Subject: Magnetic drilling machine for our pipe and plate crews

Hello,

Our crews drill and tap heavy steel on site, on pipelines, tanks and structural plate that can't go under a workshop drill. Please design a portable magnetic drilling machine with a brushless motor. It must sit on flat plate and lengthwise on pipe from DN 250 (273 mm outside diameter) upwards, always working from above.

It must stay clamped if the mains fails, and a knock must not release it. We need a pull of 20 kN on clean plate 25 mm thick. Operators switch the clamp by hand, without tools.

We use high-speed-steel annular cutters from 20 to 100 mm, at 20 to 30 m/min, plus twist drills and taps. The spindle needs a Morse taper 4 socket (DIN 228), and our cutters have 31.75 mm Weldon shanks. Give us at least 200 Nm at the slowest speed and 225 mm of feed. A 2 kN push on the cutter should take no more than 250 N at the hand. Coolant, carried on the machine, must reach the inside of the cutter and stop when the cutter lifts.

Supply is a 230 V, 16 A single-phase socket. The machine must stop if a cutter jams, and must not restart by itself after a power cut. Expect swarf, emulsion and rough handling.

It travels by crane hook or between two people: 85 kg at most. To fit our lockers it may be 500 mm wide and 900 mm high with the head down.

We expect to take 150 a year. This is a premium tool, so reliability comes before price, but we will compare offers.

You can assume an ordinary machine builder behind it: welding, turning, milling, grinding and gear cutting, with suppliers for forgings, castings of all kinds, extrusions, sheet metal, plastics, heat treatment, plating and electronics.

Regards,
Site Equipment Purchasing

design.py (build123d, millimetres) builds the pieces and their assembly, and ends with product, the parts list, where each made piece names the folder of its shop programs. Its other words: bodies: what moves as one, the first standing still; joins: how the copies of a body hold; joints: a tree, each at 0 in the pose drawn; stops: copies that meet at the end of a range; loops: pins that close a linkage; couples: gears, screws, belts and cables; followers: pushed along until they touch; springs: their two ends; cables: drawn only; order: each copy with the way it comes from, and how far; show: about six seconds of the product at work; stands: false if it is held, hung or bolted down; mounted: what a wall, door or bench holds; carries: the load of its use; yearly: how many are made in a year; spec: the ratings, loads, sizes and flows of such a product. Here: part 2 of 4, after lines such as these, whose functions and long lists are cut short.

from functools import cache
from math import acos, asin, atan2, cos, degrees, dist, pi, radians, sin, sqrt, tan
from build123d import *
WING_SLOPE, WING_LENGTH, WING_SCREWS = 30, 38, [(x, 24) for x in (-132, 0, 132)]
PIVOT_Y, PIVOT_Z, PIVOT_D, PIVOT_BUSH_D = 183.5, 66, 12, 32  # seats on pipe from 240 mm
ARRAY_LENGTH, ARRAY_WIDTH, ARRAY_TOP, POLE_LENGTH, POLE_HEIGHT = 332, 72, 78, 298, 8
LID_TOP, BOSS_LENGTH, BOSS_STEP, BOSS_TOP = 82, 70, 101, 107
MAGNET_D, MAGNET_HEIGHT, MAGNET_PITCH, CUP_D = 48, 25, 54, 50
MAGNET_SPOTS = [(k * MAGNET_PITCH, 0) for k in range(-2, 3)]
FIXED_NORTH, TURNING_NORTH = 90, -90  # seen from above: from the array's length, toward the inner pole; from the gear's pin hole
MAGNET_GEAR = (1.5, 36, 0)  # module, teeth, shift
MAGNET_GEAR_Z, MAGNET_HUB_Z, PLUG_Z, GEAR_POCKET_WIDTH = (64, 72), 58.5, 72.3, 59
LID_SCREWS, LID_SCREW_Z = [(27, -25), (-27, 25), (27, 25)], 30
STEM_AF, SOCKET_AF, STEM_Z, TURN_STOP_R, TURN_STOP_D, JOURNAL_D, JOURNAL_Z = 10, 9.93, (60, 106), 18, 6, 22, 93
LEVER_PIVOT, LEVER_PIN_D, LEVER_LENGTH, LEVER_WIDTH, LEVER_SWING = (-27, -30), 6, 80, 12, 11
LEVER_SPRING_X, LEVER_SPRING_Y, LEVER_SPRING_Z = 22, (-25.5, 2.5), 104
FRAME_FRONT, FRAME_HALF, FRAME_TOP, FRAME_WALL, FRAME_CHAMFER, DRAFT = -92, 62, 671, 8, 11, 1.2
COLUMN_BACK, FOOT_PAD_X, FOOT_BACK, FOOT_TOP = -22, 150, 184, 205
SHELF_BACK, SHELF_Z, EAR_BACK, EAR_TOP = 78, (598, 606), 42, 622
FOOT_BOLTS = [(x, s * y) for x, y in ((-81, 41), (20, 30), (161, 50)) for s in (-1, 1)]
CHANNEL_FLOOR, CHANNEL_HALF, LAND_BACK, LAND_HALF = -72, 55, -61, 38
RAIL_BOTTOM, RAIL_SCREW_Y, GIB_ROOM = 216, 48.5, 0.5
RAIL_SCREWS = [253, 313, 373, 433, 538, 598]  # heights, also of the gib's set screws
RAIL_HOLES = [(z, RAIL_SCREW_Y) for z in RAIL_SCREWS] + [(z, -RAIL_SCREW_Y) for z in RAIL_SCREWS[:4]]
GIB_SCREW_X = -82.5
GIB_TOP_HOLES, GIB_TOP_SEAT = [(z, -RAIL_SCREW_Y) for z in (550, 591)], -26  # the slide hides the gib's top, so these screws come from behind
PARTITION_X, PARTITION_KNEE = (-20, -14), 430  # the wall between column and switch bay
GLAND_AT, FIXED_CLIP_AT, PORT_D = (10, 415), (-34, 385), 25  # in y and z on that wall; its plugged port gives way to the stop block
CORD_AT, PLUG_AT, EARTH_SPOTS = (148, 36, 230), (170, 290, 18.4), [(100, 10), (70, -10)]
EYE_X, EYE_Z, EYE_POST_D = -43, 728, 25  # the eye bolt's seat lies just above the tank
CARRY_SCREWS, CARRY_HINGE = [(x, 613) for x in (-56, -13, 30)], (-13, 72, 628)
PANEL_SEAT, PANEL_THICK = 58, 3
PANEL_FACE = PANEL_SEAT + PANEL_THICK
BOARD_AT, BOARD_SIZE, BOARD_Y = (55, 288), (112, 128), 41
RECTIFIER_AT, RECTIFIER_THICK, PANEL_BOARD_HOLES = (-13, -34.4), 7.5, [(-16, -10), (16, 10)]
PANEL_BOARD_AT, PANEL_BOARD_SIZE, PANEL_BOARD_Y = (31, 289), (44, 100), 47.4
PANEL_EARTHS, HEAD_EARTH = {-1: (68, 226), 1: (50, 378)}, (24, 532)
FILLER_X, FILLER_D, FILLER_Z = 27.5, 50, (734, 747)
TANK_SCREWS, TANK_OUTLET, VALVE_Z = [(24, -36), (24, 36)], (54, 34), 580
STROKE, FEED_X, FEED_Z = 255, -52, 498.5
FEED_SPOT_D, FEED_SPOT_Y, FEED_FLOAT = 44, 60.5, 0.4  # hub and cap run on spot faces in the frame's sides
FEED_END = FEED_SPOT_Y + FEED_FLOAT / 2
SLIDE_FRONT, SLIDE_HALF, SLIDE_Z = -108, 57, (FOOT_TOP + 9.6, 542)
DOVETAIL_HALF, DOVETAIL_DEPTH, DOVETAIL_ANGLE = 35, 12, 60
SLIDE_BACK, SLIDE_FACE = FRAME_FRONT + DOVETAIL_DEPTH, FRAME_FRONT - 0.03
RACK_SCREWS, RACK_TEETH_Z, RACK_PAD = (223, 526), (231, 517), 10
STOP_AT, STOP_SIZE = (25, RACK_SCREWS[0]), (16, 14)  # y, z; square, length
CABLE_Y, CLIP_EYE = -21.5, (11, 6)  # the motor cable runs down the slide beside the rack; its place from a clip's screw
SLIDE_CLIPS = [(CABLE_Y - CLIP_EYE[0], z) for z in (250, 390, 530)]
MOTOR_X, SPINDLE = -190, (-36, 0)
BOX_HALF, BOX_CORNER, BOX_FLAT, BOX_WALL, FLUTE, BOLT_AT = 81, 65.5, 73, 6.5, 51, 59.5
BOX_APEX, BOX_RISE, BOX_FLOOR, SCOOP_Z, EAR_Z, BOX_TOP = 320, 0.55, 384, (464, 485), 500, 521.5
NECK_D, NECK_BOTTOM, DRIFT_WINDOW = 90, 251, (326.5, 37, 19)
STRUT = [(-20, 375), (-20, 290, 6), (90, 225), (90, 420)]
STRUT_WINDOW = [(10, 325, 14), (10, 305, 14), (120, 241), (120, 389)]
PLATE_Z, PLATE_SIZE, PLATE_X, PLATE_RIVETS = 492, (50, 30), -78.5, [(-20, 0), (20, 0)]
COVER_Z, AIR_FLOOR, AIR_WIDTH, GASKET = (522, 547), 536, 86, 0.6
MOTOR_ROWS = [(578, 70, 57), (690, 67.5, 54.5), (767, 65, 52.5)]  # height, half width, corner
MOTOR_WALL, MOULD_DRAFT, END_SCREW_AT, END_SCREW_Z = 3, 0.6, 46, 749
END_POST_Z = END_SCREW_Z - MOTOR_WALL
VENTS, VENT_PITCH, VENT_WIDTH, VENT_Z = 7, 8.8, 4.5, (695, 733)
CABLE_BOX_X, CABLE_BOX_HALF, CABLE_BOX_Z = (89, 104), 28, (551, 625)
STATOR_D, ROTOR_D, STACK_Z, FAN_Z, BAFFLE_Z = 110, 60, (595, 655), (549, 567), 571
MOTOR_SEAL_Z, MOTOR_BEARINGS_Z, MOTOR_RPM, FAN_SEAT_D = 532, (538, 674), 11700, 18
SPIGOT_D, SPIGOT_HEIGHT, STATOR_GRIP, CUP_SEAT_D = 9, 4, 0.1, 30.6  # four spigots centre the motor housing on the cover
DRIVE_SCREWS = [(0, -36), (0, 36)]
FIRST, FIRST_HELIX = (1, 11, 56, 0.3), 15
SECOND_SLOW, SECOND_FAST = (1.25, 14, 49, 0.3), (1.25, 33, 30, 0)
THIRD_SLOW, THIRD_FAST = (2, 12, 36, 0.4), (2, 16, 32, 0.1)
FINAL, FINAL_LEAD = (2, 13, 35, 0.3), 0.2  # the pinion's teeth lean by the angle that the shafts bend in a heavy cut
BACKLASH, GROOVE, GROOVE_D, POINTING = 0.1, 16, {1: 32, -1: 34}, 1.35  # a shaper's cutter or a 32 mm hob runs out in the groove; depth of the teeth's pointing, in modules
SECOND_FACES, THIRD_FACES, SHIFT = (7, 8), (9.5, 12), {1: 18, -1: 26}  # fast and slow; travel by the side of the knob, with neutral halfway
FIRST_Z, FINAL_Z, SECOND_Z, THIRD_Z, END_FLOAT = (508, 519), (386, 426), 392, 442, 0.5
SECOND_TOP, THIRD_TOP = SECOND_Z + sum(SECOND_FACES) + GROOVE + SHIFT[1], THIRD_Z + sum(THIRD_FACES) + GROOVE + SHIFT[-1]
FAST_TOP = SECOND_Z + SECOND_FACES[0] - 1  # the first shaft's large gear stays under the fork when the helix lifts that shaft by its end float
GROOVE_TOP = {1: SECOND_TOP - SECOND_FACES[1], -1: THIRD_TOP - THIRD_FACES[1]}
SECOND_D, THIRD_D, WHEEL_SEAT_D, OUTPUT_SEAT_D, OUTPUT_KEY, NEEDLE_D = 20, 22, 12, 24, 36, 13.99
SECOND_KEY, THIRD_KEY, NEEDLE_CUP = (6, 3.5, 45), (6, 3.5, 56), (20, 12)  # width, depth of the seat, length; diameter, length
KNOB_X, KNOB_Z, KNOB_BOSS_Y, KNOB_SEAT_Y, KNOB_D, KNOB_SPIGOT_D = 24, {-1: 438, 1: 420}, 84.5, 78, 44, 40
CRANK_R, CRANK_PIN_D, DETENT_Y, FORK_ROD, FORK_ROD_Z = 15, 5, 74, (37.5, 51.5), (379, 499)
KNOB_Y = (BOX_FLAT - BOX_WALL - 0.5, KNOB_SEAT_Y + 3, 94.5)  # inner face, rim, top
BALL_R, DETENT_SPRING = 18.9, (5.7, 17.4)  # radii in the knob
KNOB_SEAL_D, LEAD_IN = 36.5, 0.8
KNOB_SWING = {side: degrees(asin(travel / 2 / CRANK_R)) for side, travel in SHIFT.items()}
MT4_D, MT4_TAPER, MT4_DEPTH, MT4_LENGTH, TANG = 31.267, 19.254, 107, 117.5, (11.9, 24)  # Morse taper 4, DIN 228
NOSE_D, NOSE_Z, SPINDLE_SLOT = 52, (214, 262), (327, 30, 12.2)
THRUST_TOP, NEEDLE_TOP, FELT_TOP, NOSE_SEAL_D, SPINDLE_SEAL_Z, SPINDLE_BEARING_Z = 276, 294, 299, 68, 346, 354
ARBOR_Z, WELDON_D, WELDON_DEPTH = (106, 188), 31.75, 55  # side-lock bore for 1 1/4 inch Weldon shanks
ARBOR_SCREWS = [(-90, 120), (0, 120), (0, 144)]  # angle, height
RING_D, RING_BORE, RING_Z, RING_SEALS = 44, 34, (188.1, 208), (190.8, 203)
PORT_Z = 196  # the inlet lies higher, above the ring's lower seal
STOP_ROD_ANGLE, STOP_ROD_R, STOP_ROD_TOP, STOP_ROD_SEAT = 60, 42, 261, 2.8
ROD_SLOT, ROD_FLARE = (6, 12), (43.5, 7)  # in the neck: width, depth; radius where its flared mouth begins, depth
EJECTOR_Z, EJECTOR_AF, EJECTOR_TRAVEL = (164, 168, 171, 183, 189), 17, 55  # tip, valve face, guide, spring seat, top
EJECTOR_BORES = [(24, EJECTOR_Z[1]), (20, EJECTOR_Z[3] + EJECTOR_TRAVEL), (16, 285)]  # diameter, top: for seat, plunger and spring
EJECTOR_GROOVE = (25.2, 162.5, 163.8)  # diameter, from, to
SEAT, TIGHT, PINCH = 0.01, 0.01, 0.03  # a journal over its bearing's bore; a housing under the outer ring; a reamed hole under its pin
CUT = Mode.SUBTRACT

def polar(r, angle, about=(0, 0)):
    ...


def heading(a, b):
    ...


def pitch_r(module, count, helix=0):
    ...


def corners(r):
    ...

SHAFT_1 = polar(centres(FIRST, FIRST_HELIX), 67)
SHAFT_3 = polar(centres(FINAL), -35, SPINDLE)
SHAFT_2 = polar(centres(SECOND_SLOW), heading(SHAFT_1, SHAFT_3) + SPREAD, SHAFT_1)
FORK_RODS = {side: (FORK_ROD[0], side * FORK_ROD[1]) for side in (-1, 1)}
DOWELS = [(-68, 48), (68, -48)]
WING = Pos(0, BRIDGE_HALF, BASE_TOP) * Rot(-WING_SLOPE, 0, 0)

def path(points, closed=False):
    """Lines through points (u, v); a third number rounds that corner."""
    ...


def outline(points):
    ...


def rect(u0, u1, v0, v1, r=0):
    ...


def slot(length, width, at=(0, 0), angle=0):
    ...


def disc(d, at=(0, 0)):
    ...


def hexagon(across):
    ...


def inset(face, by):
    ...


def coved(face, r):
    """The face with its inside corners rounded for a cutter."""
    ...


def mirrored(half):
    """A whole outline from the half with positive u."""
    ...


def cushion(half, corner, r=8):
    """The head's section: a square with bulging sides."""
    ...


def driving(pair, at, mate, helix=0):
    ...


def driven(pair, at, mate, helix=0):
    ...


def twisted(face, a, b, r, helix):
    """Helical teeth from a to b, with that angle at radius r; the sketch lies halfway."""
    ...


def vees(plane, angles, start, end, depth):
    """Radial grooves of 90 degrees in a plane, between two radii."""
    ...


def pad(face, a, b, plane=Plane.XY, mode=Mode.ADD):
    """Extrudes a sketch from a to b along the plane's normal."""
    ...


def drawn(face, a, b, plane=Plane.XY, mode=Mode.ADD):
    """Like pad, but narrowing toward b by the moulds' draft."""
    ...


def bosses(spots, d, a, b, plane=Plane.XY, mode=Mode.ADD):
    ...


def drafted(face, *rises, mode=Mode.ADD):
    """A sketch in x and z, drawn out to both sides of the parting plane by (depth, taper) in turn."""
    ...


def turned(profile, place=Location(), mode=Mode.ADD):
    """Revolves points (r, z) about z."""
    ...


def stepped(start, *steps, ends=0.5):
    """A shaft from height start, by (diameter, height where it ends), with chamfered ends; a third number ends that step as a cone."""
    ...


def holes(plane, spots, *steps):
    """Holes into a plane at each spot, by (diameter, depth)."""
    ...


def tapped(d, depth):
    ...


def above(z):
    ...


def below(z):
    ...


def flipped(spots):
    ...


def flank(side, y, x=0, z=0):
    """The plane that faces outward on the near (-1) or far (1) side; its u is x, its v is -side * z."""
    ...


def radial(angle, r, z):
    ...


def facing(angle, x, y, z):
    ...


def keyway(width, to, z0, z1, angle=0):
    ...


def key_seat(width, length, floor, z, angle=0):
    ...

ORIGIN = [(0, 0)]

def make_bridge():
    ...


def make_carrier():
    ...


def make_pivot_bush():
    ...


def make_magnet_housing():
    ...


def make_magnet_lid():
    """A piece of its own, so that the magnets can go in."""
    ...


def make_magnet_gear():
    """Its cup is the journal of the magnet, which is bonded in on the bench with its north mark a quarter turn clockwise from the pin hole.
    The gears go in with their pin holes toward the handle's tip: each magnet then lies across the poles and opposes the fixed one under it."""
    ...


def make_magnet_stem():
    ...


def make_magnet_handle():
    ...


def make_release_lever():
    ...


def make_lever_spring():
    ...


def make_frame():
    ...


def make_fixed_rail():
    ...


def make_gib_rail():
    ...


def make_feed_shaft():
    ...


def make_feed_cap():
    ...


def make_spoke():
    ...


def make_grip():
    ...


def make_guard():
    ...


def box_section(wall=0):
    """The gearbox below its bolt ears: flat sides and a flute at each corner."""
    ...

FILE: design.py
@cache
def gearbox_casting():
    """The gearbox housing's outside, with stock on top, neck, slide and knob bosses."""
    top, slide, reach = BOX_TOP + 4, SLIDE_FRONT - MOTOR_X, (BOX_TOP + 10 - BOX_APEX) / BOX_RISE
    with BuildPart() as housing:
        pad(box_section(), BOX_APEX, EAR_Z)
        pad(cushion(BOX_HALF, BOX_CORNER), EAR_Z, top)
        pad(outline(mirrored([(BOX_FLAT, BOX_APEX), (BOX_FLAT, SCOOP_Z[0]), (BOX_HALF + 0.1, SCOOP_Z[1]), (BOX_HALF + 0.1, top)])), -90, 90, Plane.YZ, Mode.INTERSECT)
        diamond = lambda r, z: Pos(0, 0, z) * outline([(*polar(r, 90 * k), 14) for k in range(4)])
        loft([diamond(25, BOX_APEX + 25 * BOX_RISE), diamond(reach, BOX_TOP + 10)], ruled=True, mode=Mode.INTERSECT)
        fillet([e for e in housing.edges() if all(BOX_APEX + 25 < v.Z < BOX_FLOOR + 30 for v in e.vertices())], 2.5)
        with BuildPart():
            drafted(outline(STRUT), (NECK_D / 2 - 3, DRAFT), (3, 45))
            window = outline(STRUT_WINDOW)
            for side in (-1, 1):
                loft([Plane.XZ.offset(side * y) * inset(window, -by) if by else Plane.XZ * window for y, by in ((0, 0), (22, 0.6), (NECK_D / 2, 14))], ruled=True, mode=CUT)
        pad(disc(NECK_D, SPINDLE), NECK_BOTTOM - 3, BOX_FLOOR)
        drafted(rect(-100, 100, 200, top), (90, DRAFT), mode=Mode.INTERSECT)
        drafted(rect(60, slide + 5, 385, top), (NECK_D / 2 - 1, DRAFT))
        drafted(rect(slide - 1, SLIDE_BACK - MOTOR_X + 4, SLIDE_Z[0] - 4, SLIDE_Z[1] + 1), (SLIDE_HALF - 3, DRAFT), (3, 45))
        for side, z in KNOB_Z.items():
            turned([(0, FLUTE - 2), (29.5, FLUTE - 2), (29, BOX_FLAT), (26.5, BOX_FLAT + 4), (26, KNOB_BOSS_Y), (0, KNOB_BOSS_Y)], flank(side, 0, KNOB_X, z).location)
            with Locations(*[(x, side * (BOX_FLAT - 0.5), h) for x, h in (polar(34, a + 90 + 90 * side, (KNOB_X, z)) for a in (-KNOB_SWING[side], KNOB_SWING[side], KNOB_SWING[side] + 12))]):
                Sphere(3)
    return housing.part

@cache
def gearbox_hollow():
    with BuildPart() as hollow:
        pad(box_section(BOX_WALL), BOX_FLOOR, BOX_TOP + 5)
        fillet(hollow.faces().sort_by(Axis.Z)[0].edges(), 3)
        holes(below(BOX_FLOOR), flipped(FORK_RODS.values()), (20, 7))
        pad(disc(48, SPINDLE), NECK_BOTTOM - 4, SPINDLE_SEAL_Z)
        pad(disc(36, SPINDLE), SPINDLE_SEAL_Z, BOX_FLOOR)
    return hollow.part


def make_gearbox_housing():
    face, back = SLIDE_FACE - MOTOR_X, SLIDE_BACK - MOTOR_X
    heel = DOVETAIL_HALF + (back - face) / tan(radians(DOVETAIL_ANGLE))
    with BuildPart() as housing:
        add(gearbox_casting())
        pad(outline([(p[1], p[0]) for p in mirrored([(100, -100), (100, face), (DOVETAIL_HALF, face), (heel, back)])]), SLIDE_Z[0], SLIDE_Z[1] + 2, mode=Mode.INTERSECT)
        pad(rect(-100, SLIDE_FRONT - MOTOR_X, -100, 100), BOX_TOP, SLIDE_Z[1] + 2, mode=CUT)
        pad(disc(NECK_D + 2, SPINDLE), NECK_BOTTOM - 4, NECK_BOTTOM, mode=CUT)
        add(gearbox_hollow(), mode=CUT)
        floor, neck = above(BOX_FLOOR), below(NECK_BOTTOM)
        holes(floor, [SPINDLE], (52 - TIGHT, BOX_FLOOR - SPINDLE_BEARING_Z), (42, BOX_FLOOR - SPINDLE_SEAL_Z))
        holes(floor, [SHAFT_1, SHAFT_2], (26 - TIGHT, 8), (20, 9))
        holes(floor, [SHAFT_3], (37 - TIGHT, 25), (30, 26))
        holes(above(BOX_FLOOR + 7), FORK_RODS.values(), (8 - PINCH, BOX_FLOOR + 7 - FORK_ROD_Z[0]))
        holes(neck, [SPINDLE], (NOSE_SEAL_D, THRUST_TOP - NECK_BOTTOM), (58 - TIGHT, FELT_TOP - NECK_BOTTOM))
        pad(slot(10 + ROD_SLOT[0], ROD_SLOT[0], polar(STOP_ROD_R + 5, STOP_ROD_ANGLE, SPINDLE), STOP_ROD_ANGLE), NECK_BOTTOM, NECK_BOTTOM + ROD_SLOT[1], mode=CUT)
        vees(neck.shift_origin((*SPINDLE, NECK_BOTTOM)), [-STOP_ROD_ANGLE], ROD_FLARE[0], NECK_D / 2 + 5, ROD_FLARE[1])
        holes(above(BOX_TOP), corners(BOLT_AT), (6.6, BOX_TOP - EAR_Z))
        holes(above(BOX_TOP), DOWELS, (4, 8))
        pad(slot(*DRIFT_WINDOW[1:], (SPINDLE[0], DRIFT_WINDOW[0]), 90), -50, 50, Plane.XZ, CUT)
        for side, z in KNOB_Z.items():
            boss = flank(side, KNOB_BOSS_Y, KNOB_X, z)
            holes(boss, ORIGIN, (KNOB_D + 0.4, KNOB_BOSS_Y - KNOB_SEAT_Y), (KNOB_SPIGOT_D, 22))
            mouth, r = KNOB_SEAT_Y - KNOB_BOSS_Y, KNOB_SPIGOT_D / 2 + LEAD_IN
            turned([(0, mouth), (r, mouth), (r - 2, mouth - 2), (0, mouth - 2)], boss.location, CUT)
            holes(boss, [polar(BALL_R, 180 + s * KNOB_SWING[side]) for s in (-1, 1)], (4, KNOB_BOSS_Y - DETENT_Y + 2.5))  # detents
            pad(disc(KNOB_D + 2), -3.4, -1.8, boss, CUT)
            pad(rect(20, 30, -2, 2), -3.4, 0, boss, CUT)
        holes(radial(0, back, 0), [*((z, 0) for z in RACK_SCREWS), (STOP_AT[1], -STOP_AT[0])], *tapped(8, 19))
        holes(radial(0, back, 0), [(z, -y) for y, z in (HEAD_EARTH, *SLIDE_CLIPS)], *tapped(4, 10))
        seat = radial(180, -PLATE_X, PLATE_Z)
        pad(rect(-PLATE_SIZE[1] / 2 - 0.3, PLATE_SIZE[1] / 2 + 0.3, -40, 40), 0, 5, seat, CUT)
        holes(seat, [(v, u) for u, v in PLATE_RIVETS], (1.75, 3.6))
    return housing.part


def make_rating_plate():
    with BuildPart() as plate:
        pad(rect(-PLATE_SIZE[0] / 2, PLATE_SIZE[0] / 2, -PLATE_SIZE[1] / 2, PLATE_SIZE[1] / 2, 2), 0, 0.8)
        holes(above(0.8), PLATE_RIVETS, (2.2, 1))
    return plate.part


def make_gasket():
    with BuildPart() as gasket:
        pad(cushion(BOX_HALF, BOX_CORNER), 0, GASKET)
        pad(box_section(BOX_WALL), 0, GASKET, mode=CUT)
        holes(above(GASKET), corners(BOLT_AT), (6.6, 1))
        holes(above(GASKET), DOWELS, (4.2, 1))
    return gasket.part


def make_gearbox_cover():
    bottom, top = COVER_Z
    with BuildPart() as cover:
        pad(cushion(BOX_HALF, BOX_CORNER), bottom, top)
        with BuildSketch(above(AIR_FLOOR)):
            Rectangle(200, AIR_WIDTH)
            Rectangle(AIR_WIDTH, 200)
            Circle(70)
            Circle(22, mode=CUT)
        extrude(amount=top - AIR_FLOOR, mode=CUT)
        holes(above(top), ORIGIN, (32 - TIGHT, top - MOTOR_BEARINGS_Z[0]), (24, top - MOTOR_SEAL_Z), (17, top - bottom))
        for spot in corners(BOLT_AT):
            pad(disc(SPIGOT_D - 0.04, spot), top, top + SPIGOT_HEIGHT)
        holes(below(bottom), corners(BOLT_AT), (6.6, top + SPIGOT_HEIGHT - bottom))
        holes(below(bottom), flipped([SHAFT_1]), (26.02, 8 + END_FLOAT), (20, 9 + END_FLOAT))  # this bearing floats
        holes(below(bottom), flipped([SHAFT_2, SHAFT_3]), (NEEDLE_CUP[0] - PINCH, NEEDLE_CUP[1]))
        holes(below(bottom), flipped(DOWELS), (4, 9))
    return cover.part


def make_motor_shaft():
    low, high = MOTOR_BEARINGS_Z
    with BuildPart() as shaft:
        stepped(FIRST_Z[0], (9.4, MOTOR_SEAL_Z - 2), (14, MOTOR_SEAL_Z, 15 + SEAT), (15 + SEAT, low + 9), (20, FAN_Z[0]), (FAN_SEAT_D, FAN_Z[1]), (17.02, STACK_Z[1]), (16, high), (12 + SEAT, high + 8))
        twisted(driving(FIRST, (0, 0), SHAFT_1, FIRST_HELIX), FIRST_Z[0] - 1, FIRST_Z[1] + 1, pitch_r(*FIRST[:2], FIRST_HELIX), FIRST_HELIX)
    return shaft.part


def make_first_shaft():
    with BuildPart() as shaft:
        stepped(BOX_FLOOR - 8, (10 + SEAT, BOX_FLOOR), (15, FIRST_Z[0]), (WHEEL_SEAT_D + 0.02, COVER_Z[0]), (10 + SEAT, COVER_Z[0] + 8))
        pad(driving(SECOND_FAST, SHAFT_1, SHAFT_2), SECOND_Z, FAST_TOP)
        pad(driving(SECOND_SLOW, SHAFT_1, SHAFT_2), GROOVE_TOP[1], SECOND_TOP)
        key_seat(4, 10, WHEEL_SEAT_D / 2 - 2.5, FIRST_Z[0] + 6)
    return shaft.part


def make_first_wheel():
    with BuildPart() as wheel:
        twisted(driven(FIRST, SHAFT_1, (0, 0), FIRST_HELIX), *FIRST_Z, pitch_r(FIRST[0], FIRST[2], FIRST_HELIX), -FIRST_HELIX)
        pad(disc(WHEEL_SEAT_D), *FIRST_Z, mode=CUT)
        keyway(4, WHEEL_SEAT_D / 2 + 1.8, *FIRST_Z)
    return wheel.part


NEEDLE_END = COVER_Z[0] + NEEDLE_CUP[1] - END_FLOAT

def make_second_shaft():
    d = SECOND_D - 0.04
    with BuildPart() as shaft:
        stepped(BOX_FLOOR - 8, (10 + SEAT, BOX_FLOOR), (15, BOX_FLOOR + 2), (d, SECOND_Z - 1.3), (19, SECOND_Z), (d, SECOND_TOP), (20, THIRD_TOP), (17, COVER_Z[0] - END_FLOAT), (NEEDLE_D, NEEDLE_END))
        pad(driving(THIRD_FAST, SHAFT_2, SHAFT_3), SECOND_TOP, THIRD_Z + THIRD_FACES[0])
        pad(driving(THIRD_SLOW, SHAFT_2, SHAFT_3), GROOVE_TOP[-1], THIRD_TOP)
        key_seat(SECOND_KEY[0], SECOND_KEY[2], SECOND_D / 2 - SECOND_KEY[1], (SECOND_Z + SECOND_TOP) / 2)
    return shaft.part


def make_third_shaft():
    d = THIRD_D - 0.04
    with BuildPart() as shaft:
        stepped(BOX_FLOOR - 25, (20 + SEAT, BOX_FLOOR), (THIRD_D, THIRD_Z - 3), (25, THIRD_Z), (d, THIRD_TOP), (21, THIRD_TOP + 1.3), (d, THIRD_TOP + 5), (18, COVER_Z[0] - END_FLOAT), (NEEDLE_D, NEEDLE_END))
        twisted(driving(FINAL, SHAFT_3, SPINDLE), FINAL_Z[0] - 1, FINAL_Z[1] + 1, pitch_r(*FINAL[:2]), FINAL_LEAD)
        for angle in (0, 180):
            key_seat(THIRD_KEY[0], THIRD_KEY[2], THIRD_D / 2 - THIRD_KEY[1], (THIRD_Z + THIRD_TOP) / 2, angle)
    return shaft.part

def pointing(pair, at, mate):
    """The grooves along a sliding gear's gaps that point its teeth: angles, inner and outer radius, depth."""
    module, count = pair[0], pair[2]
    r = pitch_r(module, count)
    return [heading(at, mate) + k * 360 / count for k in range(count)], r - module, r + 2 * module, POINTING * module


def double_gear(fast, slow, faces, at, mate, hub, bore, key, keyways):
    neck, length = faces[0] + GROOVE, sum(faces) + GROOVE
    with BuildPart() as cluster:
        pad(driven(fast, at, mate), 0, faces[0])
        pad(disc(hub), faces[0], neck)
        pad(driven(slow, at, mate), neck, length)
        pad(disc(bore), 0, length, mode=CUT)
        for angle in keyways:
            keyway(key[0] + 0.04, bore / 2 + key[0] - key[1] + 0.3, 0, length, angle)
        vees(above(length), *pointing(slow, at, mate))
        angles, *groove = pointing(fast, at, mate)
        vees(below(0), [-angle for angle in angles], *groove)
    return cluster.part


def make_second_gear():
    return double_gear(SECOND_FAST, SECOND_SLOW, SECOND_FACES, SHAFT_2, SHAFT_1, GROOVE_D[1], SECOND_D, SECOND_KEY, [0])


def make_third_gear():
    return double_gear(THIRD_FAST, THIRD_SLOW, THIRD_FACES, SHAFT_3, SHAFT_2, GROOVE_D[-1], THIRD_D, THIRD_KEY, [0, 180])


def make_output_gear():
    with BuildPart() as wheel:
        pad(driven(FINAL, SPINDLE, SHAFT_3), *FINAL_Z)
        pad(disc(OUTPUT_SEAT_D), *FINAL_Z, mode=CUT)
        for angle in (0, 180):
            keyway(8, OUTPUT_SEAT_D / 2 + 3.3, *FINAL_Z, angle)
    return wheel.part


def fork(side, shaft, post):
    """A shift fork about its rod; its jaw lies in the double gear's groove and its slot takes the knob's pin."""
    rod, jaw, pin, half_slot = FORK_RODS[side], GROOVE_D[side] / 2 + 0.5, KNOB_Z[side] + SHIFT[side] / 2, CRANK_PIN_D / 2 + 0.05
    reach, z0, z1 = dist(rod, shaft), GROOVE_TOP[side] - GROOVE + 0.2, GROOVE_TOP[side] - 0.2
    half = [(6, 0), (6, reach - jaw - 10.5, 6), (jaw + 6.5, reach - jaw - 0.5, 8), (jaw + 6.5, reach + 6, 2), (jaw, reach + 6, 2), (jaw, reach - jaw, jaw)]
    block = outline([(-6, -side * 6, 6), (6, -side * 6, 6), (6, side * 2, 6), (3.5, side * 13, 1), (-7.5, side * 13, 1), (-6, side * 2)])  # it leans away from the cast wall
    with BuildPart() as piece:
        pad(coved((Rot(0, 0, heading(rod, shaft) - 90) * outline(mirrored(half)) + block).faces()[0], 6), z0, z1)
        pad(block, min(z0, pin + post), max(z1, pin + post))
        pad(rect(-8, 8, side * 6, side * 14), pin - half_slot, pin + half_slot, mode=CUT)
        holes(above(BOX_TOP), ORIGIN, (8.05, 200))
    return piece.part


def make_straight_fork():
    return fork(1, SHAFT_2, 24)


def make_cranked_fork():
    return fork(-1, SHAFT_3, -8)


def make_gear_knob():
    r, (inner, rim, top) = KNOB_SPIGOT_D / 2 - 0.05, KNOB_Y
    with BuildPart() as knob:
        turned([(0, inner), (r, inner), (r, 67.6), (KNOB_SEAL_D / 2, 67.6), (KNOB_SEAL_D / 2, 70.3), (r, 70.3), (r, KNOB_SEAT_Y), (KNOB_D / 2, KNOB_SEAT_Y), (KNOB_D / 2, rim), (20.5, rim), (20.5, rim + 2), (0, rim + 2)])
        pad(rect(-19, 19, -6.5, 6.5, 2), rim + 2, top)
        fillet(knob.faces().sort_by(Axis.Z)[-1].edges(), 1.5)
        holes(below(inner), [(CRANK_R, 0)], (CRANK_PIN_D - PINCH, 10))
        holes(radial(180, r, DETENT_Y), ORIGIN, (4.1, r - DETENT_SPRING[0]))
    return knob.part


def make_detent_spring():
    return tube(3.8, 2.7, DETENT_SPRING[1] - DETENT_SPRING[0])


def morse(z):
    """Radius of the taper at a height."""
    return (MT4_D - (z - NOSE_Z[0]) / MT4_TAPER) / 2


def make_spindle():
    nose, floor = NOSE_Z[0], NOSE_Z[0] + MT4_DEPTH
    with BuildPart() as spindle:
        seal_runs = [step for d, top, lead in ((NOSE_D, NOSE_Z[1], 2), (45, SPINDLE_SEAL_Z - 1, 2), (30, SPINDLE_BEARING_Z, 1.5)) for step in ((d, top - lead), (d, top, d - lead))]
        stepped(nose, *seal_runs, (25 + SEAT, BOX_FLOOR + 1), (OUTPUT_SEAT_D - 0.01, FINAL_Z[1]), (22.9, FINAL_Z[1] + 1.3), (OUTPUT_SEAT_D - 0.01, FINAL_Z[1] + 4), ends=1)
        turned([(0, nose), (morse(nose), nose), (morse(floor), floor), (0, floor)], mode=CUT)
        pad(Pos(0, SPINDLE_SLOT[0]) * rect(-SPINDLE_SLOT[2] / 2, SPINDLE_SLOT[2] / 2, -SPINDLE_SLOT[1] / 2, SPINDLE_SLOT[1] / 2, 4.5), -30, 30, Plane.XZ, CUT)
        for angle in (0, 180):
            key_seat(8, OUTPUT_KEY, OUTPUT_SEAT_D / 2 - 4, sum(FINAL_Z) / 2, angle)
    return spindle.part


def make_arbor():
    (bottom, shoulder), tip, collar, d = ARBOR_Z, NOSE_Z[0] + MT4_LENGTH, NOSE_Z[0] - 2, RING_BORE - 0.06
    neck, grip = tip - TANG[1], 0.01
    with BuildPart() as arbor:
        stepped(bottom, (NOSE_D, shoulder), (d, collar))
        turned([(0, collar), (morse(collar) + grip, collar), (morse(neck) + grip, neck), (12.25, neck), (12.25, tip - 2), (10.25, tip), (0, tip)])
        for z, width, root in [*((z - 1, 2, 31.5) for z in RING_SEALS), (PORT_Z - 2, 4, 29), (RING_Z[1] + 0.1, 1.6, 32.3)]:
            turned([(root / 2, z), (20, z), (20, z + width), (root / 2, z + width)], mode=CUT)
        for side in (-1, 1):
            pad(rect(side * TANG[0] / 2, side * 20, -20, 20), neck, tip, mode=CUT)
        holes(below(bottom), ORIGIN, (WELDON_D, WELDON_DEPTH), *((bore, top - bottom) for bore, top in EJECTOR_BORES))
        pad(disc(EJECTOR_GROOVE[0]), *EJECTOR_GROOVE[1:], mode=CUT)
        holes(radial(0, d / 2, PORT_Z), ORIGIN, (3, d / 2))
        for angle, z in ARBOR_SCREWS:
            holes(radial(angle, NOSE_D / 2, z), ORIGIN, (12, 14))
    return arbor.part


def make_ejector():
    """The pilot pin lifts it off its seal, and coolant passes its flats; its spring throws the slug out."""
    tip, face, guide, seat, top = EJECTOR_Z
    with BuildPart() as plunger:
        stepped(tip, (8, face), (16, seat), (11.5, top))
        pad(hexagon(EJECTOR_AF), guide, seat)
    return plunger.part


def make_ejector_spring():
    return tube(15, 12.2, EJECTOR_BORES[2][1] - EJECTOR_Z[3])


def make_coolant_ring():
    with BuildPart() as ring:
        stepped(RING_Z[0], (RING_D, RING_Z[1]))
        turned([(0, RING_Z[0]), (RING_BORE / 2 + LEAD_IN, RING_Z[0]), (RING_BORE / 2, RING_Z[0] + 1.5), (RING_BORE / 2, RING_Z[1]), (0, RING_Z[1])], mode=CUT)
        holes(radial(0, RING_D / 2, PORT_Z), ORIGIN, (5, 8))
        holes(radial(STOP_ROD_ANGLE, RING_D / 2, PORT_Z), ORIGIN, (5.1, STOP_ROD_SEAT))
    return ring.part


STOP_ROD_PATH = [(RING_D / 2 - STOP_ROD_SEAT, PORT_Z), (STOP_ROD_R, PORT_Z, 8), (STOP_ROD_R, STOP_ROD_TOP)]


def make_stop_rod():
    with BuildPart() as rod:
        with BuildSketch(radial(0, *STOP_ROD_PATH[0])):
            Circle(2.5)
        sweep(path=Plane.XZ * path(STOP_ROD_PATH))
    return rod.part


def motor_skin(rows, wall=0, mode=Mode.ADD):
    loft([Pos(0, 0, z) * cushion(half - wall, corner - wall * 0.85, 8 - wall) for z, half, corner in rows], ruled=True, mode=mode)


CABLE_HOLE, EARTH_HOLE, CABLE_X = (CABLE_BOX_Z[0] + 51, 12), (CABLE_BOX_Z[0] + 14, -20), SLIDE_BACK - MOTOR_X + CLIP_EYE[1]
CABLE_BOX_SCREWS = [(z, y) for z in (CABLE_BOX_Z[0] + 36, CABLE_BOX_Z[1] - 4) for y in (4 - CABLE_BOX_HALF, CABLE_BOX_HALF - 4)]


@cache
def motor_shell(wall):
    """The motor housing's outside, or with a wall its inside."""
    low, high = MOTOR_ROWS[:2]
    shoulder = low[0] - wall
    with BuildPart() as body:
        motor_skin([(COVER_Z[1], BOX_HALF, BOX_CORNER), (shoulder, BOX_HALF - 0.4, BOX_CORNER - 0.4)], wall)
        if not wall:
            fillet(body.faces().sort_by(Axis.Z)[-1].edges(), 2.5)
        motor_skin([(shoulder, *low[1:]), high], wall)
        motor_skin([(shoulder, low[1] + 4, low[2] + 3), (shoulder + 5, low[1] - 0.5, low[2] - 0.5)], wall)
    return body.part


def make_motor_housing(stock=0):
    """With stock, as moulded: the seats of spigots, stator and bearing are cut in one set-up, once the nylon has taken up its moisture."""
    bottom, shoulder, top = COVER_Z[1], MOTOR_ROWS[0][0] - MOTOR_WALL, MOTOR_ROWS[1][0]
    bearing, r, outside = MOTOR_BEARINGS_Z[1], (STATOR_D - STATOR_GRIP) / 2, motor_shell(0)
    back, mouth = radial(0, 0, 0), rect(*CABLE_BOX_Z, -CABLE_BOX_HALF, CABLE_BOX_HALF, 4)
    with BuildPart() as ribs:  # they hold stator and bearing
        for turn in range(0, 180, 45):
            drawn(Rot(0, 0, turn) * rect(-90, 90, -1.7, 1.7), top, STACK_Z[0])
        with BuildPart(mode=CUT):
            turned([(0, shoulder), (r - stock, shoulder), (r - stock, STACK_Z[1]), (r - 4, STACK_Z[1]), (r - 4.3, bearing), (0, bearing)])
            for side in (-1, 1):  # two ribs are its keys
                pad(rect(-3, 3, side * (r - 1.5), side * 60), shoulder, STACK_Z[1], mode=CUT)
        add(motor_shell(1), mode=Mode.INTERSECT)
    with BuildPart() as cable_box:
        drawn(inset(mouth, -0.3), 60, CABLE_BOX_X[0], back)
        drawn(inset(mouth, MOTOR_WALL), CABLE_BOX_X[0], 60, back, CUT)
        bosses(CABLE_BOX_SCREWS, 7.6, 60, CABLE_BOX_X[0], back)
        add(motor_shell(1), mode=CUT)
    with BuildPart() as housing:
        add(outside)
        add(motor_shell(MOTOR_WALL), mode=CUT)
        add([ribs.part, cable_box.part])
        bosses(ORIGIN, 37, top, bearing)
        bosses(DRIVE_SCREWS, 7.5, top, bearing)
        with BuildPart():
            bosses(corners(BOLT_AT), 13, shoulder + 6, bottom)
            add(motor_shell(1), mode=Mode.INTERSECT)
        for end in (top - 5, END_POST_Z):
            bosses(corners(END_SCREW_AT), 10, top, end)
        bosses(corners(END_SCREW_AT), 4.1, END_POST_Z, top - 2, mode=CUT)
        holes(below(bearing), ORIGIN, (CUP_SEAT_D - 2 * stock, 9), (22, 12))
        if not stock:
            holes(below(bottom), corners(BOLT_AT), (SPIGOT_D, SPIGOT_HEIGHT + 0.5))
        bosses(ORIGIN, 30, top, bearing + 12, mode=CUT)
        bosses(DRIVE_SCREWS, 2.95, top, bearing + 2, mode=CUT)
        bosses(corners(BOLT_AT), 5.4, bottom, shoulder, mode=CUT)
        bosses(CABLE_BOX_SCREWS, 3, CABLE_BOX_X[0], 67.5, back, CUT)
        pad(disc(12, CABLE_HOLE), 62, 72, back, CUT)
    return housing.part


def end_shell(wall):
    """The end cover's outside, or with a wall its inside."""
    top, near = MOTOR_ROWS[2][0], END_SCREW_AT - 8 - wall
    with BuildPart() as body:
        motor_skin([MOTOR_ROWS[1], (top - wall, *MOTOR_ROWS[2][1:])], wall)
        fillet(body.faces().sort_by(Axis.Z)[-1].edges(), 7 - wall)
        for turn in range(0, 360, 90):
            drawn(Rot(0, 0, turn) * rect(near, 90, near, 90, 8 + wall), top + 1, END_SCREW_Z - wall, mode=CUT)
    return body.part


def make_end_cover():
    with BuildPart() as cover:
        add(end_shell(0))
        add(end_shell(MOTOR_WALL), mode=CUT)
        holes(above(END_SCREW_Z), corners(END_SCREW_AT), (5.5, MOTOR_WALL))
        with BuildSketch(Plane.XZ):
            with Locations((0, sum(VENT_Z) / 2)), GridLocations(VENT_PITCH, 0, VENTS, 1):
                Rectangle(VENT_WIDTH, VENT_Z[1] - VENT_Z[0])
        extrude(amount=80, both=True, mode=CUT)
    return cover.part


def make_cable_cover():
    depth, (z0, z1), half = CABLE_BOX_X[1] - CABLE_BOX_X[0], CABLE_BOX_Z, CABLE_BOX_HALF
    with BuildPart() as cover:
        pad(rect(z0, z1, -half, half, 4), 0, depth)
        with BuildSketch():
            add(rect(z0 + 2.5, z1 - 2.5, 2.5 - half, half - 2.5, 1))
            with Locations(*CABLE_BOX_SCREWS):
                Rectangle(14, 14, mode=CUT)
        extrude(amount=depth - 2.5, mode=CUT)
        holes(above(depth), CABLE_BOX_SCREWS, (10, 6), (3.8, depth))
        holes(above(depth), [EARTH_HOLE], (3.5, 3))
        reach = CABLE_X - CABLE_BOX_X[0]
        hood = lambda r, foot: outline([(-CABLE_Y - r, foot), (-CABLE_Y + r, foot), (-CABLE_Y + r, reach + r, r), (-CABLE_Y - r, reach + r, r)])
        pad(hood(10, depth - 2.5), z0, z0 + 27, Plane.YZ)  # it turns the cable down the slide
        pad(hood(7.5, depth), z0 + 2.5, z0 + 24.5, Plane.YZ, CUT)
        pad(rect(z0 + 2.5, z0 + 24.5, -CABLE_Y - 7.5, half - 2.5), depth - 2.5, depth, mode=CUT)
        holes(facing(180, z0, -CABLE_Y, reach), ORIGIN, (13, 2.5))
    return cover.part


FAN_BORE = FAN_SEAT_D - 0.1  # on a knurl


def make_fan():
    """Every second blade runs in to the hub and keeps the plate from dishing. It is balanced with the rotor."""
    (z0, z1), bore = FAN_Z, FAN_BORE / 2
    with BuildPart() as fan:
        turned([(bore, z0), (55, z0), (54.95, z0 + 3), (12.6, z0 + 3, 1), (12.4, z1), (bore, z1)])
        for k in range(18):
            drawn(Rot(0, 0, 20 * k) * rect(11.5 if k % 2 else 27.5, 54.5, -1.1, 1.1), z0 + 1, z1)
    return fan.part


def make_baffle():
    bottom, top, r = COVER_Z[1], MOTOR_ROWS[0][0] - MOTOR_WALL, 77
    with BuildPart() as baffle:
        turned([(38, BAFFLE_Z - 2), (40, BAFFLE_Z - 2), (40, BAFFLE_Z), (r - 2, BAFFLE_Z), (r - 2, bottom), (r, bottom), (r, top), (38, top)])
        pad(cushion(BOX_HALF - MOTOR_WALL - 0.6, BOX_CORNER - MOTOR_WALL - 0.3, 5) - disc(r), BAFFLE_Z, top)
        holes(above(top), corners(BOLT_AT), (13.1, top - BAFFLE_Z))
        for turn in range(0, 360, 90):  # posts under the stator
            pad(Rot(0, 0, turn + 22.5) * rect(50, STATOR_D / 2 - 0.5, -5, 5), top, STACK_Z[0])
    return baffle.part


# Bought parts


@cache
def tube(outside, bore, length):
    with BuildPart() as part:
        pad(disc(outside), 0, length)
        if bore:
            holes(above(length), ORIGIN, (bore, length))
    return part.part


@cache
def screw(kind, d, length):
    """Socket "cap", "button", cross-recessed "pan" or headless "set" screw."""
    head = {"cap": {5: (8.5, 5), 8: (13, 8), 10: (16, 10)}, "button": {5: (9.5, 2.75), 8: (14, 4.4)}, "pan": {3: (5.6, 2.4), 3.5: (6.6, 2.9), 4: (8, 3.1), 4.8: (9.1, 4), 6.3: (12, 5.2)}}
    across, high = head[kind][d] if kind in head else (d, 0)
    with BuildPart() as part:
        pad(disc(d), -length, 0)
        if high:
            turned([(0, 0), (across / 2, 0), (across / 2, high, high * (0.1 if kind == "cap" else 0.7)), (0, high)])
        if kind == "pan":
            for turn in (0, 90):
                pad(slot(d, 0.2 * d, angle=turn), high / 2, high, mode=CUT)
        else:
            pad(hexagon(d * (0.8 if kind == "cap" else 0.5)), high - d / 2, high, mode=CUT)
    return part.part


@cache
def nut(across, d, high):
    with BuildPart() as part:
        pad(hexagon(across), 0, high)
        holes(above(high), ORIGIN, (d, high))
    return part.part


@cache
def dowel(d, length):
    with BuildPart() as part:
        stepped(0, (d, length), ends=d / 10)
    return part.part


@cache
def o_ring(bore, cord):
    return Solid.make_torus((bore + cord) / 2, cord / 2)


@cache
def key(width, height, length):
    with BuildPart() as part:
        pad(slot(length, width), 0, height)
    return part.part


@cache
def clip(outside, bore, thick):
    with BuildPart() as part:
        add(tube(outside, bore, thick))
        pad(rect(-outside, 0, -1.5, 1.5), 0, thick, mode=CUT)
    return part.part


BEARINGS = {"6000": (10, 26, 8), "6001": (12, 28, 8), "6002": (15, 32, 9), "6205": (25, 52, 15), "NKIB 5904": (20, 37, 25)}


def bearing(name, ring):
    bore, outside, width = BEARINGS[name]
    race = bore + 0.32 * (outside - bore)
    return tube(race, bore, width) if ring == "inner" else tube(outside, race + 0.2, width)


def make_nose_bearing():
    with BuildPart() as part:
        turned([(22.52, NOSE_Z[1] + 4), (32.6, NOSE_Z[1] + 4), (32.6, THRUST_TOP), (29, THRUST_TOP), (29, NEEDLE_TOP), (22.52, NEEDLE_TOP)])
    return part.part


def make_stator():
    with BuildPart() as part:
        stepped(STACK_Z[0] - 14, (98, STACK_Z[0]), (STATOR_D, STACK_Z[1]), (98, STACK_Z[1] + 14), ends=5)
        holes(above(700), ORIGIN, (ROTOR_D + 1, 200))
        for side in (-1, 1):
            pad(rect(-1.4, 1.4, side * (STATOR_D / 2 - 2), side * 60), *STACK_Z, mode=CUT)
    return part.part


def make_bearing_cup():
    with BuildPart() as part:
        turned([(12.5, 0), (12.5, -1), (15.5, -1), (15.5, 9), (11, 9), (11, 8), (13.9, 8), (13.9, 0)])
    return part.part


def make_drive():
    z = MOTOR_ROWS[1][0]
    with BuildPart() as part:
        pad(rect(-36, 36, -42, 42, 4), z, z + 3)
        with BuildSketch(above(z + 3)):
            with GridLocations(7, 0, 11, 1):
                Rectangle(2, 60)
        extrude(amount=20)
        pad(rect(-36, 36, -30, 30, 4), z + 23, z + 48)
        holes(above(z + 3), DRIVE_SCREWS, (4, 3))
    return part.part

def make_rectifier():
    """It is screwed to the rear panel, its heat sink."""
    with BuildPart() as part:
        pad(rect(-14.3, 14.3, -14.3, 14.3, 2), 0, RECTIFIER_THICK)
        for lead in ((9, 2.4), *corners(9)[1:]):
            pad(disc(1, lead), RECTIFIER_THICK, PANEL_SEAT - BOARD_Y)
        holes(above(RECTIFIER_THICK), ORIGIN, (5.2, RECTIFIER_THICK))
    return part.part


def make_eye_post():
    """Made, not bought: it lifts the eye bolt above the tank."""
    length = EYE_Z - FRAME_TOP
    with BuildPart() as post:
        stepped(0, (EYE_POST_D, length))
        holes(below(0), ORIGIN, *tapped(10, 20))
        holes(above(length), ORIGIN, *tapped(10, 19))
    return post.part


def make_eye_bolt():
    """Its ring stands across the machine, clear of the rack."""
    with BuildPart() as part:
        pad(disc(25), 0, 8)
        pad(disc(10), -17, 0)
        add(Pos(0, 0, 23) * Rot(0, -90, 0) * Solid.make_torus(17.5, 5))
    return part.part

def make_carry_plate():
    """About the hinge's axis: x along it, y up, z outward."""
    x0, y, z0 = CARRY_HINGE
    back = FRAME_HALF - y
    with BuildPart() as part:
        pad(rect(-53, 53, -22, 0), back, back + 1.5)
        pad(disc(11.4), -53, 53, Plane.YZ)
        pad(rect(-53, 53, -1.5, 0), back, -4)
        pad(disc(8.4), -53, 53, Plane.YZ, CUT)
        for x in (-37, 37):
            pad(rect(x - 8, x + 8, -9.5, -8), back, back + 5)
        holes(above(back + 1.5), [(x - x0, z - z0) for x, z in CARRY_SCREWS], (5.5, 2))
    return part.part


def make_carry_bail():
    with BuildPart() as part:
        with BuildSketch(Plane.YZ.offset(-30)):
            Circle(4)
        sweep(path=path([(-30, 0), (-62, 0, 6), (-62, -62, 6), (62, -62, 6), (62, 0, 6), (30, 0)]))
        pad(disc(20, (-62, 0)), -49, 49, Plane.YZ)
    return part.part


def make_tank_cap():
    (z0, z1), grip = FILLER_Z, FILLER_D / 2 - 0.8
    with BuildPart() as part:
        turned([(grip, z0), (28, z0), (28, 750), (23, 750), (23, 752), (9, 756), (9, 766), (7, 766), (7, 768), (9.5, 769), (9.5, 772), (5, 775), (1.5, 775), (1.5, z1), (grip, z1)])
    return part.part


def make_thumb_screw():
    with BuildPart() as part:
        stepped(-16, (5, 0), (10, 3), (16, 7))
    return part.part


def make_tank_insert(d, thread, depth):
    with BuildPart() as part:
        pad(disc(d + 0.08), 0, 10)
        holes(below(0), ORIGIN, (thread, depth))
    return part.part


def valve_plug():
    with BuildPart() as plug:
        pad(disc(8), -3.5, 3.5, Plane.YZ)
        pad(disc(5), 3.5, 10, Plane.YZ)
    return plug.part


def make_valve():
    with BuildPart() as part:
        stepped(-46, (8, -36), (14, -12), (10, 8))
        holes(above(8), ORIGIN, (4, 54))
        add(up(VALVE_Z - SHELF_Z[1]) * valve_plug(), mode=CUT)
    return part.part


def make_valve_lever():
    with BuildPart() as part:
        add(valve_plug())
        pad(disc(4), -4, 4, Plane.XZ, CUT)
        pad(rect(-4, 4, -28, 4, 2), 10, 15, Plane.YZ)
    return part.part


def make_rivet():
    with BuildPart() as part:
        turned([(0, -4), (0.885, -4), (0.885, 0), (1.9, 0), (1.9, 1.2, 1), (0, 1.2)])
    return part.part


@cache
def blind_post(outside, thread, length):
    with BuildPart() as part:
        pad(disc(outside + 0.08), 0, length)
        holes(above(length), ORIGIN, (thread, length - 1.5))
    return part.part


def make_cable_clip():
    with BuildPart() as part:
        pad(rect(-5, CLIP_EYE[0], -5, 5), 0, 1.5)
        pad(disc(12, CLIP_EYE), -5, 5, Plane.XZ)
        pad(disc(8.8, CLIP_EYE), -5, 5, Plane.XZ, CUT)
        holes(above(1.5), ORIGIN, (4.3, 1.5))
    return part.part


def make_cable_bush():
    with BuildPart() as part:
        turned([(4.4, 3), (8, 3), (8, 0), (6.4, 0), (6.4, -2.6), (6.9, -2.6), (6.2, -6), (5.2, -6), (5.2, 0), (4.4, 0)])
    return part.part


def make_bay_gland():
    with BuildPart() as part:
        pad(hexagon(19), 0, 3.5)
        turned([(0, -8), (8, -8), (8, 5.5), (10.6, 5.5), (10.6, 25, 4), (0, 25)])
        holes(above(25), ORIGIN, (9, 33))
    return part.part


def make_port_plug():
    with BuildPart() as part:
        stepped(-8, (PORT_D, 0), (30, 4))
        pad(hexagon(8), -1, 4, mode=CUT)
    return part.part


def make_earth_terminal():
    with BuildPart() as part:
        pad(slot(22, 8, (-7, 0)), 0, 0.8)
        pad(rect(-18, -10, -2, 2), 0, 4)
        holes(above(1), ORIGIN, (4.3, 1))
    return part.part


def make_elbow():
    with BuildPart() as part:
        pad(disc(5), RING_BORE / 2 + 1, RING_D / 2, Plane.YZ)
        pad(hexagon(10), RING_D / 2, 32, Plane.YZ)
        pad(disc(8), 32, 40, Plane.YZ)
        turned([(0, -5), (4, -5), (4, 2), (6.5, 2), (6.5, 8), (5, 8), (5, 9), (6, 9), (6, 11), (0, 11)], Pos(40, 0))
        pad(disc(3), 0, 40, Plane.YZ, CUT)
        holes(above(11), [(40, 0)], (6, 8), (3, 12.5))
    return part.part


def make_cord_guard():
    with BuildPart() as part:
        turned([(4.5, -8), (8, -8), (8, 0), (10, 0), (10, 8), (9, 8), (7, 18), (4.5, 18)])
    return part.part


def make_mains_plug():
    with BuildPart() as part:  # CEE 7/7
        turned([(0, 0), (7, 0), (9, 22), (18.4, 32), (18.4, 55), (0, 55)])
        for x in (-9.5, 9.5):
            pad(disc(4.8, (x, 0)), 55, 74)
    return part.part


def make_selector():
    with BuildPart() as part:
        turned([(0, -45), (10, -45), (10, -12), (11, -12), (11, 0), (14.5, 0), (14.5, 6), (12.5, 9), (0, 9)])
    return part.part


def make_selector_lever():
    with BuildPart() as part:
        pad(disc(20), 9, 11)
        pad(outline(mirrored([(4.5, -14, 2), (3.5, 14, 2)])), 11, 26)
        pad(rect(-0.6, 0.6, 0, 14), 25.4, 26, mode=CUT)
    return part.part


def make_fuse_holder():
    with BuildPart() as part:
        stepped(-42, (12, -14), (15, 0), (20, 3), (14, 6))
        pad(rect(-5, 5, -0.7, 0.7), 4.5, 6, mode=CUT)
    return part.part


def make_rocker_body():
    with BuildPart() as part:
        pad(rect(-13.5, 13.5, -16.5, 16.5, 1), 0, 2)
        pad(rect(-10.9, 10.9, -14.9, 14.9), -20, 0)
        pad(outline(mirrored([(15.4, -PANEL_THICK), (14.8, -9)])), -3, 3, Plane.YZ)
        pad(rect(-9.5, 9.5, -12.5, 12.5), -6, 2, mode=CUT)
        for x, y in corners(6):
            pad(rect(x - 0.4, x + 0.4, y - 3, y + 3), -29, -20)
    return part.part


def make_rocker():
    with BuildPart() as part:
        pad(outline([(-11, -2), (11, -2), (11, 3), (7, 8), (-11, 2.5)]), -9.5, 9.5, Plane.YZ)
    return part.part


def make_display():
    with BuildPart() as part:
        pad(rect(-20.5, 20.5, -11.5, 11.5, 1), 0, 2)
        pad(rect(-18.9, 18.9, -9.9, 9.9), PANEL_BOARD_Y + 1.6 - PANEL_FACE, 0)
        loft([above(2) * rect(-18.5, 18.5, -9.5, 9.5), above(0.5) * rect(-15.5, 15.5, -7, 7)], mode=CUT)
        with BuildSketch(above(0.5)):
            with GridLocations(7.4, 0, 4, 1):
                Rectangle(5, 10.5)
                with GridLocations(0, 4.8, 1, 2):
                    Rectangle(3.2, 3.9, mode=CUT)
        extrude(amount=-0.3, mode=CUT)
    return part.part


def make_pot():
    with BuildPart() as part:
        pad(disc(16), PANEL_BOARD_Y + 1.6 - PANEL_FACE, -PANEL_THICK)
        pad(disc(7), -PANEL_THICK, 3.5)
    return part.part


def make_pot_shaft():
    with BuildPart() as part:
        pad(disc(6) & rect(-3, 3, -1.5, 3), 3.5, 11.5)
    return part.part


def make_lamp():
    with BuildPart() as part:
        turned([(0, PANEL_BOARD_Y + 1.6 - PANEL_FACE), (2.5, PANEL_BOARD_Y + 1.6 - PANEL_FACE), (2.5, -PANEL_THICK - 0.2), (1.5, -PANEL_THICK - 0.2), (1.5, 1.6, 1.4), (0, 1.6)])
    return part.part


# Places

HEAD = Pos(MOTOR_X, 0)
SPINDLE_AT, FIRST_AT, SECOND_AT, THIRD_AT = (HEAD * Pos(*spot) for spot in (SPINDLE, SHAFT_1, SHAFT_2, SHAFT_3))
SIDES = [Rot(0, 0, 180), Location()]  # near, far
ARRAYS = [Pos(0, -PIVOT_Y), Pos(0, PIVOT_Y) * Rot(0, 0, 180)]
FEED = flank(-1, 0, FEED_X, FEED_Z).location
KNOBS = [HEAD * flank(side, 0, KNOB_X, z).location * Rot(0, 0, -side * KNOB_SWING[side]) for side, z in KNOB_Z.items()]
CARRIES = [Pos(CARRY_HINGE[0], side * CARRY_HINGE[1], CARRY_HINGE[2]) * Rot(0, 0, 90 + 90 * side) * Rot(90, 0, 0) for side in (-1, 1)]
MAGNET_GEARS = [array * Pos(*spot) * Rot(0, 0, k % 2 * 180 / MAGNET_GEAR[1]) for array in ARRAYS for k, spot in enumerate(MAGNET_SPOTS)]
FLIP = Rot(180, 0, 0)


def up(z):
    return Pos(0, 0, z)


def on_flank(side, y, spot):
    return flank(side, y, *spot).location


def on_panel(spot):
    return on_flank(-1, PANEL_FACE, spot)


CLIPS = [at * Rot(0, 0, -90) for at in (facing(180, PARTITION_X[0], *FIXED_CLIP_AT), *(facing(0, SLIDE_BACK, *spot) for spot in SLIDE_CLIPS))]
EARTHS = [  # cord, bonding leads, front panel, rear panel, head
    *(Pos(*spot, FOOT_TOP) for spot in EARTH_SPOTS),
    *(on_flank(-side, 10 - PANEL_FACE, spot) * Rot(0, 0, 90 + 90 * side) for side, spot in PANEL_EARTHS.items()),
    facing(0, SLIDE_BACK, *HEAD_EARTH) * Rot(0, 0, 180),
]


if __name__ == "__main__":
    carrier, pivot_bush, magnet_housing, magnet_lid, magnet_gear = make_carrier(), make_pivot_bush(), make_magnet_housing(), make_magnet_lid(), make_magnet_gear()
    stem, handle, lever, spoke, grip, guard, gear_knob = make_magnet_stem(), make_magnet_handle(), make_release_lever(), make_spoke(), make_grip(), make_guard(), make_gear_knob()
    carry_plate, carry_bail, thumb_screw, tank_insert = make_carry_plate(), make_carry_bail(), make_thumb_screw(), make_tank_insert(9, 5, 9)
    magnet, earth_terminal = tube(MAGNET_D, 0, MAGNET_HEIGHT), make_earth_terminal()
    pivots = [array * radial(angle, ARRAY_LENGTH / 2, PIVOT_Z).location for array in ARRAYS for angle in (0, 180)]
    small_bearings = [FIRST_AT * up(BOX_FLOOR - 8), SECOND_AT * up(BOX_FLOOR - 8), FIRST_AT * up(COVER_Z[0])]
    assembly = Compound(children=[
        Location() * make_bridge(),  # Bridge-1
        *[side * WING * carrier for side in SIDES],  # Carrier
        *[side * WING * Pos(*spot, -10) * screw("cap", 10, 30) for side in SIDES for spot in WING_SCREWS],  # Wing screw
        *[at * up(0.2) * pivot_bush for at in pivots],  # Pivot bush
        *[at * up(-23) * dowel(PIVOT_D, 45) for at in pivots],  # Pivot pin
        *[at * magnet_housing for at in ARRAYS],  # Magnet housing
        *[at * Pos(*spot, POLE_HEIGHT) * Rot(0, 0, FIXED_NORTH) * magnet for at in ARRAYS for spot in MAGNET_SPOTS],  # Fixed magnet
        *[at * up(MAGNET_HUB_Z - MAGNET_HEIGHT) * Rot(0, 0, TURNING_NORTH) * magnet for at in MAGNET_GEARS],  # Turning magnet
        *[at * magnet_gear for at in MAGNET_GEARS],  # Magnet gear
        *[at * stem for at in ARRAYS],  # Magnet stem
        *[at * Pos(TURN_STOP_R, 0, PLUG_Z + 3.5 - 16) * dowel(TURN_STOP_D, 16) for at in ARRAYS],  # Turn stop
        *[at * magnet_lid for at in ARRAYS],  # Magnet lid
        *[at * Pos(*spot, LID_SCREW_Z) * FLIP * screw("cap", 5, 55) for at in ARRAYS for spot in LID_SCREWS],  # Lid screw
        *[at * handle for at in ARRAYS],  # Magnet handle
        *[at * lever for at in ARRAYS],  # Release lever
        *[at * Pos(*LEVER_PIVOT, BOSS_STEP + 3.5 - 20) * dowel(LEVER_PIN_D, 20) for at in ARRAYS],  # Lever pin
        *[at * on_flank(1, LEVER_SPRING_Y[0], (LEVER_SPRING_X, LEVER_SPRING_Z)) * make_lever_spring() for at in ARRAYS],  # Lever spring
        Location() * make_frame(),  # Frame-1
        *[Pos(*spot, FOOT_TOP) * tube(16, 8.4, 1.6) for spot in FOOT_BOLTS],  # Foot washer
        *[Pos(*spot, FOOT_TOP + 1.6) * screw("cap", 8, 30) for spot in FOOT_BOLTS],  # Foot bolt
        Location() * make_fixed_rail(),  # Fixed rail-1
        Location() * make_gib_rail(),  # Gib rail-1
        *[facing(180, FRAME_FRONT + 6, y, z) * screw("cap", 5, 25) for z, y in RAIL_HOLES],  # Rail screw
        *[facing(0, GIB_TOP_SEAT, y, z) * screw("cap", 5, 60) for z, y in GIB_TOP_HOLES],  # Gib top screw
        *[on_flank(-1, CHANNEL_HALF - GIB_ROOM + 6, (GIB_SCREW_X, z)) * screw("set", 5, 6) for z in RAIL_SCREWS],  # Gib screw
        FEED * up(FEED_SPOT_Y - 25) * tube(32.04, 28, 25),  # Near bush-1
        FEED * up(-FEED_SPOT_Y) * tube(22.04, 16, 25),  # Far bush-1
        FEED * make_feed_shaft(),  # Feed shaft-1
        FEED * up(-FEED_END) * FLIP * make_feed_cap(),  # Feed cap-1
        FEED * up(-FEED_END - 4) * FLIP * screw("button", 8, 16),  # Feed screw-1
